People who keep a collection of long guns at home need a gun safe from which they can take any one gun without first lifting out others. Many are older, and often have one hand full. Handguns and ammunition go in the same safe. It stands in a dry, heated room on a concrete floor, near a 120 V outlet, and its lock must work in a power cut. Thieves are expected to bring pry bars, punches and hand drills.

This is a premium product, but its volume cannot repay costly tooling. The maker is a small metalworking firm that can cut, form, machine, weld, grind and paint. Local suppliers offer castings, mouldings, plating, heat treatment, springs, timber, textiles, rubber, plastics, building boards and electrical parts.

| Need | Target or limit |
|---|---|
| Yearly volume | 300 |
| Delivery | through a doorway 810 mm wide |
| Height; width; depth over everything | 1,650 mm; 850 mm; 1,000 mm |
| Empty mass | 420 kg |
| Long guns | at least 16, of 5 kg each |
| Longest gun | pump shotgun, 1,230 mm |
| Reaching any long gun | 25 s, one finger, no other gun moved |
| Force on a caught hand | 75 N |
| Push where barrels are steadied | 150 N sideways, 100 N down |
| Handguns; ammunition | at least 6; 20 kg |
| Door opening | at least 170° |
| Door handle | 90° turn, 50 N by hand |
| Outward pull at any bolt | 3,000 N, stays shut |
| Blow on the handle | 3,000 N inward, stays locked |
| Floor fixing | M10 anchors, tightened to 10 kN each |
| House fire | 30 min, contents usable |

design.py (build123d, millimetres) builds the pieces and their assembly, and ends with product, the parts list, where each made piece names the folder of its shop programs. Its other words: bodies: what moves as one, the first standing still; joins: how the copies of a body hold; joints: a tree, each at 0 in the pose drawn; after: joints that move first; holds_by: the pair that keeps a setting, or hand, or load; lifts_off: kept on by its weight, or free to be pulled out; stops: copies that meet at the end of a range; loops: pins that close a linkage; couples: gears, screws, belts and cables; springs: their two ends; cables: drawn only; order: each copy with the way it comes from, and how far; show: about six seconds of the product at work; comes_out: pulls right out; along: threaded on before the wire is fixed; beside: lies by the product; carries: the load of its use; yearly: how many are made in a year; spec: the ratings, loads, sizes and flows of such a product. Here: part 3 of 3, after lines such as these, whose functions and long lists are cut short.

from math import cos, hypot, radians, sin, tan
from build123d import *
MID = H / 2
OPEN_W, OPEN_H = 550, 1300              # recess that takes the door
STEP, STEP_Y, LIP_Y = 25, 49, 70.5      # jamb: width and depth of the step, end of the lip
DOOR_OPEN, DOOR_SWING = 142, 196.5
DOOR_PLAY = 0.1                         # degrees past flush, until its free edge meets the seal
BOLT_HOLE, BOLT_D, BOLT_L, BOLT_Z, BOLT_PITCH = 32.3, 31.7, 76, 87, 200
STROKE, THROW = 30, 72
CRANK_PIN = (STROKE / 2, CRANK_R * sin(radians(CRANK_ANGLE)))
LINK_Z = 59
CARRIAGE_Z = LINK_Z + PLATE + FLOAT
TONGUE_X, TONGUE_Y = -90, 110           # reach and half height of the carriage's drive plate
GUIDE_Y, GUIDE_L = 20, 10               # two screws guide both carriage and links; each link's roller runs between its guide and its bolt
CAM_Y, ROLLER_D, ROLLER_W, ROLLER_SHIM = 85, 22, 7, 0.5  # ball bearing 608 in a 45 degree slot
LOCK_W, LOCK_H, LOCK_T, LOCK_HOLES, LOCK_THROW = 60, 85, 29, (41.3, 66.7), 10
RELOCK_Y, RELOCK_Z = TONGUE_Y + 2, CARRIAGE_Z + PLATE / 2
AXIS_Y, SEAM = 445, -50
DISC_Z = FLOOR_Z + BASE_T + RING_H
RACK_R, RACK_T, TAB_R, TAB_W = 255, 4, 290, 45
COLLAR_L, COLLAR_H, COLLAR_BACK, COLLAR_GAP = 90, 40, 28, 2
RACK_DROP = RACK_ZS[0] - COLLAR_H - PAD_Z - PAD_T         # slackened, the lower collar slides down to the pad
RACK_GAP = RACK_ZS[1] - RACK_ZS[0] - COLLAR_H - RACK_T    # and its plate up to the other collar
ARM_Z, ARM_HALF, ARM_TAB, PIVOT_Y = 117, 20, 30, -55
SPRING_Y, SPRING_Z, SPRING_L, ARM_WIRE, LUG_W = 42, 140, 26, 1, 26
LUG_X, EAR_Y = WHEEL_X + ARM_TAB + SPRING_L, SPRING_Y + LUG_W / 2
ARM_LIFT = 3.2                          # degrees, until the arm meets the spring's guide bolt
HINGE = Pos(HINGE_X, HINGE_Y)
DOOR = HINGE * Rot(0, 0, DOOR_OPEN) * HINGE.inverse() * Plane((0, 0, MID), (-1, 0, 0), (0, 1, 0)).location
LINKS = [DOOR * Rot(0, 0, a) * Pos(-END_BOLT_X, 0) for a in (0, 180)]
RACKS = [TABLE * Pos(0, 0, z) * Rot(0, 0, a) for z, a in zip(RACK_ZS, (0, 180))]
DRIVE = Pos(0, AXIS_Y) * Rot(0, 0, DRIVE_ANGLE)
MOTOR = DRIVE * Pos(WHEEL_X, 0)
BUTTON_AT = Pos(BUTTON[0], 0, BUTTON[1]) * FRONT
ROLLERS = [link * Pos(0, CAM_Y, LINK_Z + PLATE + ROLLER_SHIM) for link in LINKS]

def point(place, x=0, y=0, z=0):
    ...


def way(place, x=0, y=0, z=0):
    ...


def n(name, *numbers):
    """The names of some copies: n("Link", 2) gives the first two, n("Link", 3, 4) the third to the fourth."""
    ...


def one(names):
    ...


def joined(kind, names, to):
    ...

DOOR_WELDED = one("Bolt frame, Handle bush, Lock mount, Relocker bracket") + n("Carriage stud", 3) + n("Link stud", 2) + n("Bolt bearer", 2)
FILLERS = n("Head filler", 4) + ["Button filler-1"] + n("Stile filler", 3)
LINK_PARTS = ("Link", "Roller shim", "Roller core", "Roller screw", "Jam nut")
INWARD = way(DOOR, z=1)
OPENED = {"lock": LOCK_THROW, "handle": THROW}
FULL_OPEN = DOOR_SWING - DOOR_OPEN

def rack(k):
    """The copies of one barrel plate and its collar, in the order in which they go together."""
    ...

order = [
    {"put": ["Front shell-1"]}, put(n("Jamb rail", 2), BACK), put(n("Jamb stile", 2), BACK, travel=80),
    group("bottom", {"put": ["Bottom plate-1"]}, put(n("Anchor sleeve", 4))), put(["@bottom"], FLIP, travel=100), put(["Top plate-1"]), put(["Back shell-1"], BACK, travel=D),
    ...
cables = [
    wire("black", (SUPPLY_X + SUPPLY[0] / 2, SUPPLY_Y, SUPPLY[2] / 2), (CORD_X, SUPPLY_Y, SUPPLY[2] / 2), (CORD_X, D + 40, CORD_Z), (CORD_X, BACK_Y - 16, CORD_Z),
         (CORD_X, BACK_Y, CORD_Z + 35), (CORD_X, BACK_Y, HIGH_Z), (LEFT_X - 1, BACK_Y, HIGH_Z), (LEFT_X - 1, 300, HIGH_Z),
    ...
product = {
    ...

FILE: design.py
    "bodies": {
        "body": ["Front shell-1"],
        "door": DOOR_WELDED + n("Knuckle", 3, 4) + n("Hinge leaf", 3, 4) + n("Dead bolt", 3) + n("Shoulder screw", 3) + n("Guide screw", 2)
        + n("Lock screw", 4) + n("Retainer screw", 2) + n("Keypad screw", 2) + n("Keypad nut", 2) + n("Cover screw", 12) + n("Cover nut", 12) + n("Door fill", 2)
        + one("Door skin, Inner plate, Hardplate, Lock, Lock cover, Retainer, Keypad, Battery, Battery lid, Cable sleeve, Cover, Cover carpet")
        + one("Relocker pin, Relocker clip, Relocker spring"),  # the pin drops 14 mm into the carriage when the lock's cover is driven off
        "handle": one("Shaft, Disc spring, Clutch nut, Hub, Spring pin, Wave washer") + n("Clutch plate", 2) + n("Spoke", 3)
        + ["Crank-1", "Shoulder screw-4", "Jam nut-3"],  # the crank slips all round under overload
        "carriage": ["Carriage-1"] + n("Live bolt", 5) + n("Bolt screw", 5),
        "top link": ["Live bolt-6", "Bolt screw-6"] + [f"{name}-1" for name in LINK_PARTS], "top roller": ["Roller-1"],
        "bottom link": ["Live bolt-7", "Bolt screw-7"] + [f"{name}-2" for name in LINK_PARTS], "bottom roller": ["Roller-2"],
        "tongue": ["Lock tongue-1"],
        "carousel": one("Inner ring, Disc, Post flange, Post bolt, Post, Post plug, Post cap, Rifle, Shotgun, Shotgun stock")
        + n("Disc screw", 8) + n("Butt pad", 2) + n("Pad screw", 6),
        "lower rack": sum(rack(0), []),
        "upper rack": sum(rack(1), []),
        "arm": one("Motor arm, Gearmotor") + n("Motor screw", 4),
        "wheel": one("Motor shaft, Drive wheel, Tyre, Set screw"),
        "cap": ["Button cap-1"],
    },
    "joins": [  # welds are MIG, and ground flush where they show
        *joined("weld", one("Back shell, Top plate, Bottom plate") + n("Jamb stile", 2) + n("Jamb rail", 2) + n("Hinge leaf", 2), "Front shell-1"),
        *joined("weld", one("Top plate, Bottom plate"), "Back shell-1"), *joined("weld", n("Anchor sleeve", 4), "Bottom plate-1"),
        *[[rail, stile, "weld"] for rail in n("Jamb rail", 2) for stile in n("Jamb stile", 2)],  # filled and ground flat under the seal
        *[[f"Knuckle-{k}", f"Hinge leaf-{k}", "weld"] for k in (1, 2, 3, 4)],
        *joined("weld", ["Inner plate-1"] + n("Hinge leaf", 3, 4), "Door skin-1"),
        *joined("weld", DOOR_WELDED, "Inner plate-1"), *joined("weld", n("Dead bolt", 3), "Bolt frame-1"),
        ["Arm stud-1", "Floor plate-1", "weld"], ["Post plug-1", "Post-1", "weld"],
        *joined("glue", FILLERS + ["Side board-1", "Upper board-1"], "Front shell-1"),
        *joined("glue", ["Side board-2", "Upper board-2", "Inlet board-1"] + n("Back board", 3), "Back shell-1"),
        *joined("glue", n("Floor board", 2), "Bottom plate-1"), *joined("glue", n("Roof board", 2), "Top plate-1"),
        *[[f"Floor board-{k + 2}", f"Floor board-{k}", "glue"] for k in (1, 2, 3, 4)],
        *joined("glue", n("Floor board", 5, 6), "Floor carpet-1"), *joined("glue", n("Roof board", 2), "Roof carpet-1"),
        *joined("glue", n("Back board", 3), "Back carpet-1"),
        ["Left carpet-1", "Side board-1", "glue"], ["Right carpet-1", "Side board-2", "glue"],
        ["Door fill-1", "Door skin-1", "glue"], ["Door fill-2", "Door fill-1", "glue"],
        ["Shelf carpet-1", "Shelf-1", "glue"], ["Cover carpet-1", "Cover-1", "glue"],
        *[[f"Light bar-{k}", f"Side board-{k}", "glue"] for k in (1, 2)],
        *[["Shelf-1", cleat, "rests"] for cleat in n("Cleat", 2)],
        *[[f"{seal} seal-{k}", f"Jamb {part}-{k}", "glue"] for seal, part in (("Long", "stile"), ("Short", "rail")) for k in (1, 2)],
        *[[f"Holder liner-{k}", f"Holder-{k}", "snap"] for k in range(1, 8)],
        *[[f"Liner-{k + 1}", f"Barrel plate-{k // 12 + 1}", "snap"] for k in range(24)],
        *joined("rests", one("Rifle, Shotgun stock"), "Disc-1"), ["Carton-1", "Shelf carpet-1", "rests"],
        *joined("stake", n("Keypad nut", 2), "Door skin-1"), *joined("stake", n("Cover nut", 12), "Bolt frame-1"),
        ["Cord grommet-1", "Inlet board-1", "press"], ["Fire plug-1", "Button filler-1", "press"], ["DC plug-1", "Power jack-1", "rests"],
        ["Battery lid-1", "Keypad-1", "press"], ["Post cap-1", "Post-1", "press"], ["Spring pin-1", "Hub-1", "press"], ["Tyre-1", "Drive wheel-1", "glue"],
    ],
    "joints": [
        {"name": "door", "type": "hinge", "on": "body", "moves": "door", "at": point(HINGE, z=MID), "axis": [0, 0, 1],
         "range": [-DOOR_OPEN - DOOR_PLAY, FULL_OPEN], "after": OPENED, "lifts_off": True},
        {"name": "lock", "type": "slide", "on": "door", "moves": "tongue", "at": point(DOOR, 0, TONGUE_Y, RELOCK_Z), "axis": [0, 0, 1],
         "range": [0, LOCK_THROW], "holds_by": one("Lock tongue, Lock")},
        {"name": "handle", "type": "hinge", "on": "door", "moves": "handle", "at": point(DOOR), "axis": INWARD, "range": [0, THROW],
         "after": {"lock": LOCK_THROW}, "holds_by": one("Wave washer, Handle bush")},
        {"name": "bolts", "type": "slide", "on": "door", "moves": "carriage", "at": point(DOOR, 0, 0, CARRIAGE_Z), "axis": way(DOOR, -1)},
        *[{"name": f"{end} bolt", "type": "slide", "on": "door", "moves": f"{end} link", "at": point(link, 0, GUIDE_Y, LINK_Z), "axis": way(link, 0, -1)}
          for end, link in zip(("top", "bottom"), LINKS)],
        *[{"name": f"{end} roller", "type": "hinge", "on": f"{end} link", "moves": f"{end} roller", "at": point(roller), "axis": INWARD}
          for end, roller in zip(("top", "bottom"), ROLLERS)],
        {"name": "arm", "type": "hinge", "on": "body", "moves": "arm", "at": point(MOTOR, 0, PIVOT_Y, ARM_Z), "axis": [0, 0, 1], "range": [-ARM_LIFT, 0]},
        {"name": "motor", "type": "hinge", "on": "arm", "moves": "wheel", "at": point(MOTOR, z=ARM_Z), "axis": [0, 0, 1]},
        {"name": "carousel", "type": "hinge", "on": "body", "moves": "carousel", "at": [0, AXIS_Y, DISC_Z], "axis": [0, 0, 1]},
        # A rack is set with its guns taken out and its two clamp screws slackened
        {"name": "lower rack", "type": "slide", "on": "carousel", "moves": "lower rack", "at": point(RACKS[0]), "axis": [0, 0, 1],
         "range": [-RACK_DROP, RACK_GAP], "holds_by": ["Clamp-1", "Post-1"]},
        {"name": "upper rack", "type": "slide", "on": "carousel", "moves": "upper rack", "at": point(RACKS[1]), "axis": [0, 0, 1],
         "range": [-RACK_DROP - RACK_GAP, COLLAR_H + RACK_T], "after": {"lower rack": -RACK_DROP}, "comes_out": True, "holds_by": ["Clamp-2", "Post-1"]},
        {"name": "button", "type": "slide", "on": "body", "moves": "cap", "at": point(BUTTON_AT), "axis": [0, 1, 0], "range": [0, 2]},
    ],
    "stops": [{"joint": "handle", "at": at, "between": one("Carriage, Guide screw")} for at in (0, THROW)]
    + [{"joint": "door", "at": FULL_OPEN, "between": one("Door skin, Front shell")}],
    "loops": [{"between": ["carriage", "handle"], "type": "slot", "at": point(DOOR, *CRANK_PIN, RELOCK_Z), "axis": INWARD, "along": [0, 0, 1]}]
    + [{"between": ["carriage", f"{end} roller"], "type": "slot", "at": point(link, 0, CAM_Y, RELOCK_Z), "axis": INWARD, "along": way(DOOR, 1, -s)}
       for end, link, s in zip(("top", "bottom"), LINKS, (1, -1))],
    "couples": [{"follows": "carousel", "drive": "motor", "between": one("Disc, Tyre"), "friction": True}],
    "springs": [{"copy": "Arm spring-1", "from": ["arm", point(MOTOR, ARM_TAB, SPRING_Y, SPRING_Z)], "to": ["body", point(DRIVE, LUG_X, SPRING_Y, SPRING_Z)]}],
    "cables": cables,
    "beside": ["Power supply-1"],
    "order": order,
    "show": [
        {"light": True, "seconds": 0.3},
        {"move": {"button": 2}, "seconds": 0.2}, {"move": {"motor": 1850}, "seconds": 2.5, "steady": True}, {"move": {"button": 0}, "seconds": 0.2},
        {"move": {"lock": LOCK_THROW}, "seconds": 0.3}, {"move": {"handle": THROW}, "seconds": 0.8},
        {"move": {"door": -DOOR_OPEN}, "seconds": 1.6}, {"move": {"handle": 0}, "seconds": 0.7}, {"move": {"lock": 0}, "seconds": 0.2},
    ],
    "carries": [{"on": ["Disc-1"], "newtons": 1000}, {"on": ["Shelf-1"], "newtons": 200}],
    "spec": {"volts": 12, "watts": 12,
             "work": [{"drive": "handle", "by": "hand", "out": "bolts", "travel": STROKE, "newtons": 100},
                      {"drive": "motor", "by": "motor", "out": "carousel", "travel": 35, "newtons": 1500, "rated": 1000}],  # at each turn of the motor
             "loads": [{"on": "Spoke-1", "newtons": 250, "way": way(DOOR, z=-1)}, {"on": "Post-1", "newtons": 150, "way": [0, 1, 0], "at": point(RACKS[1])},
                       {"on": "Barrel plate-2", "newtons": 100, "way": [0, 0, -1], "at": point(RACKS[1], 0, RACK_R)},
                       {"on": "Holder-4", "newtons": 100, "way": [0, 0, -1]}, {"on": "Hub-1", "newtons": 3000, "way": INWARD},
                       {"on": "Live bolt-6", "newtons": 3000, "way": INWARD, "at": point(LINKS[0], 0, OPEN_H / 2 - STEP, BOLT_Z)}]},
}
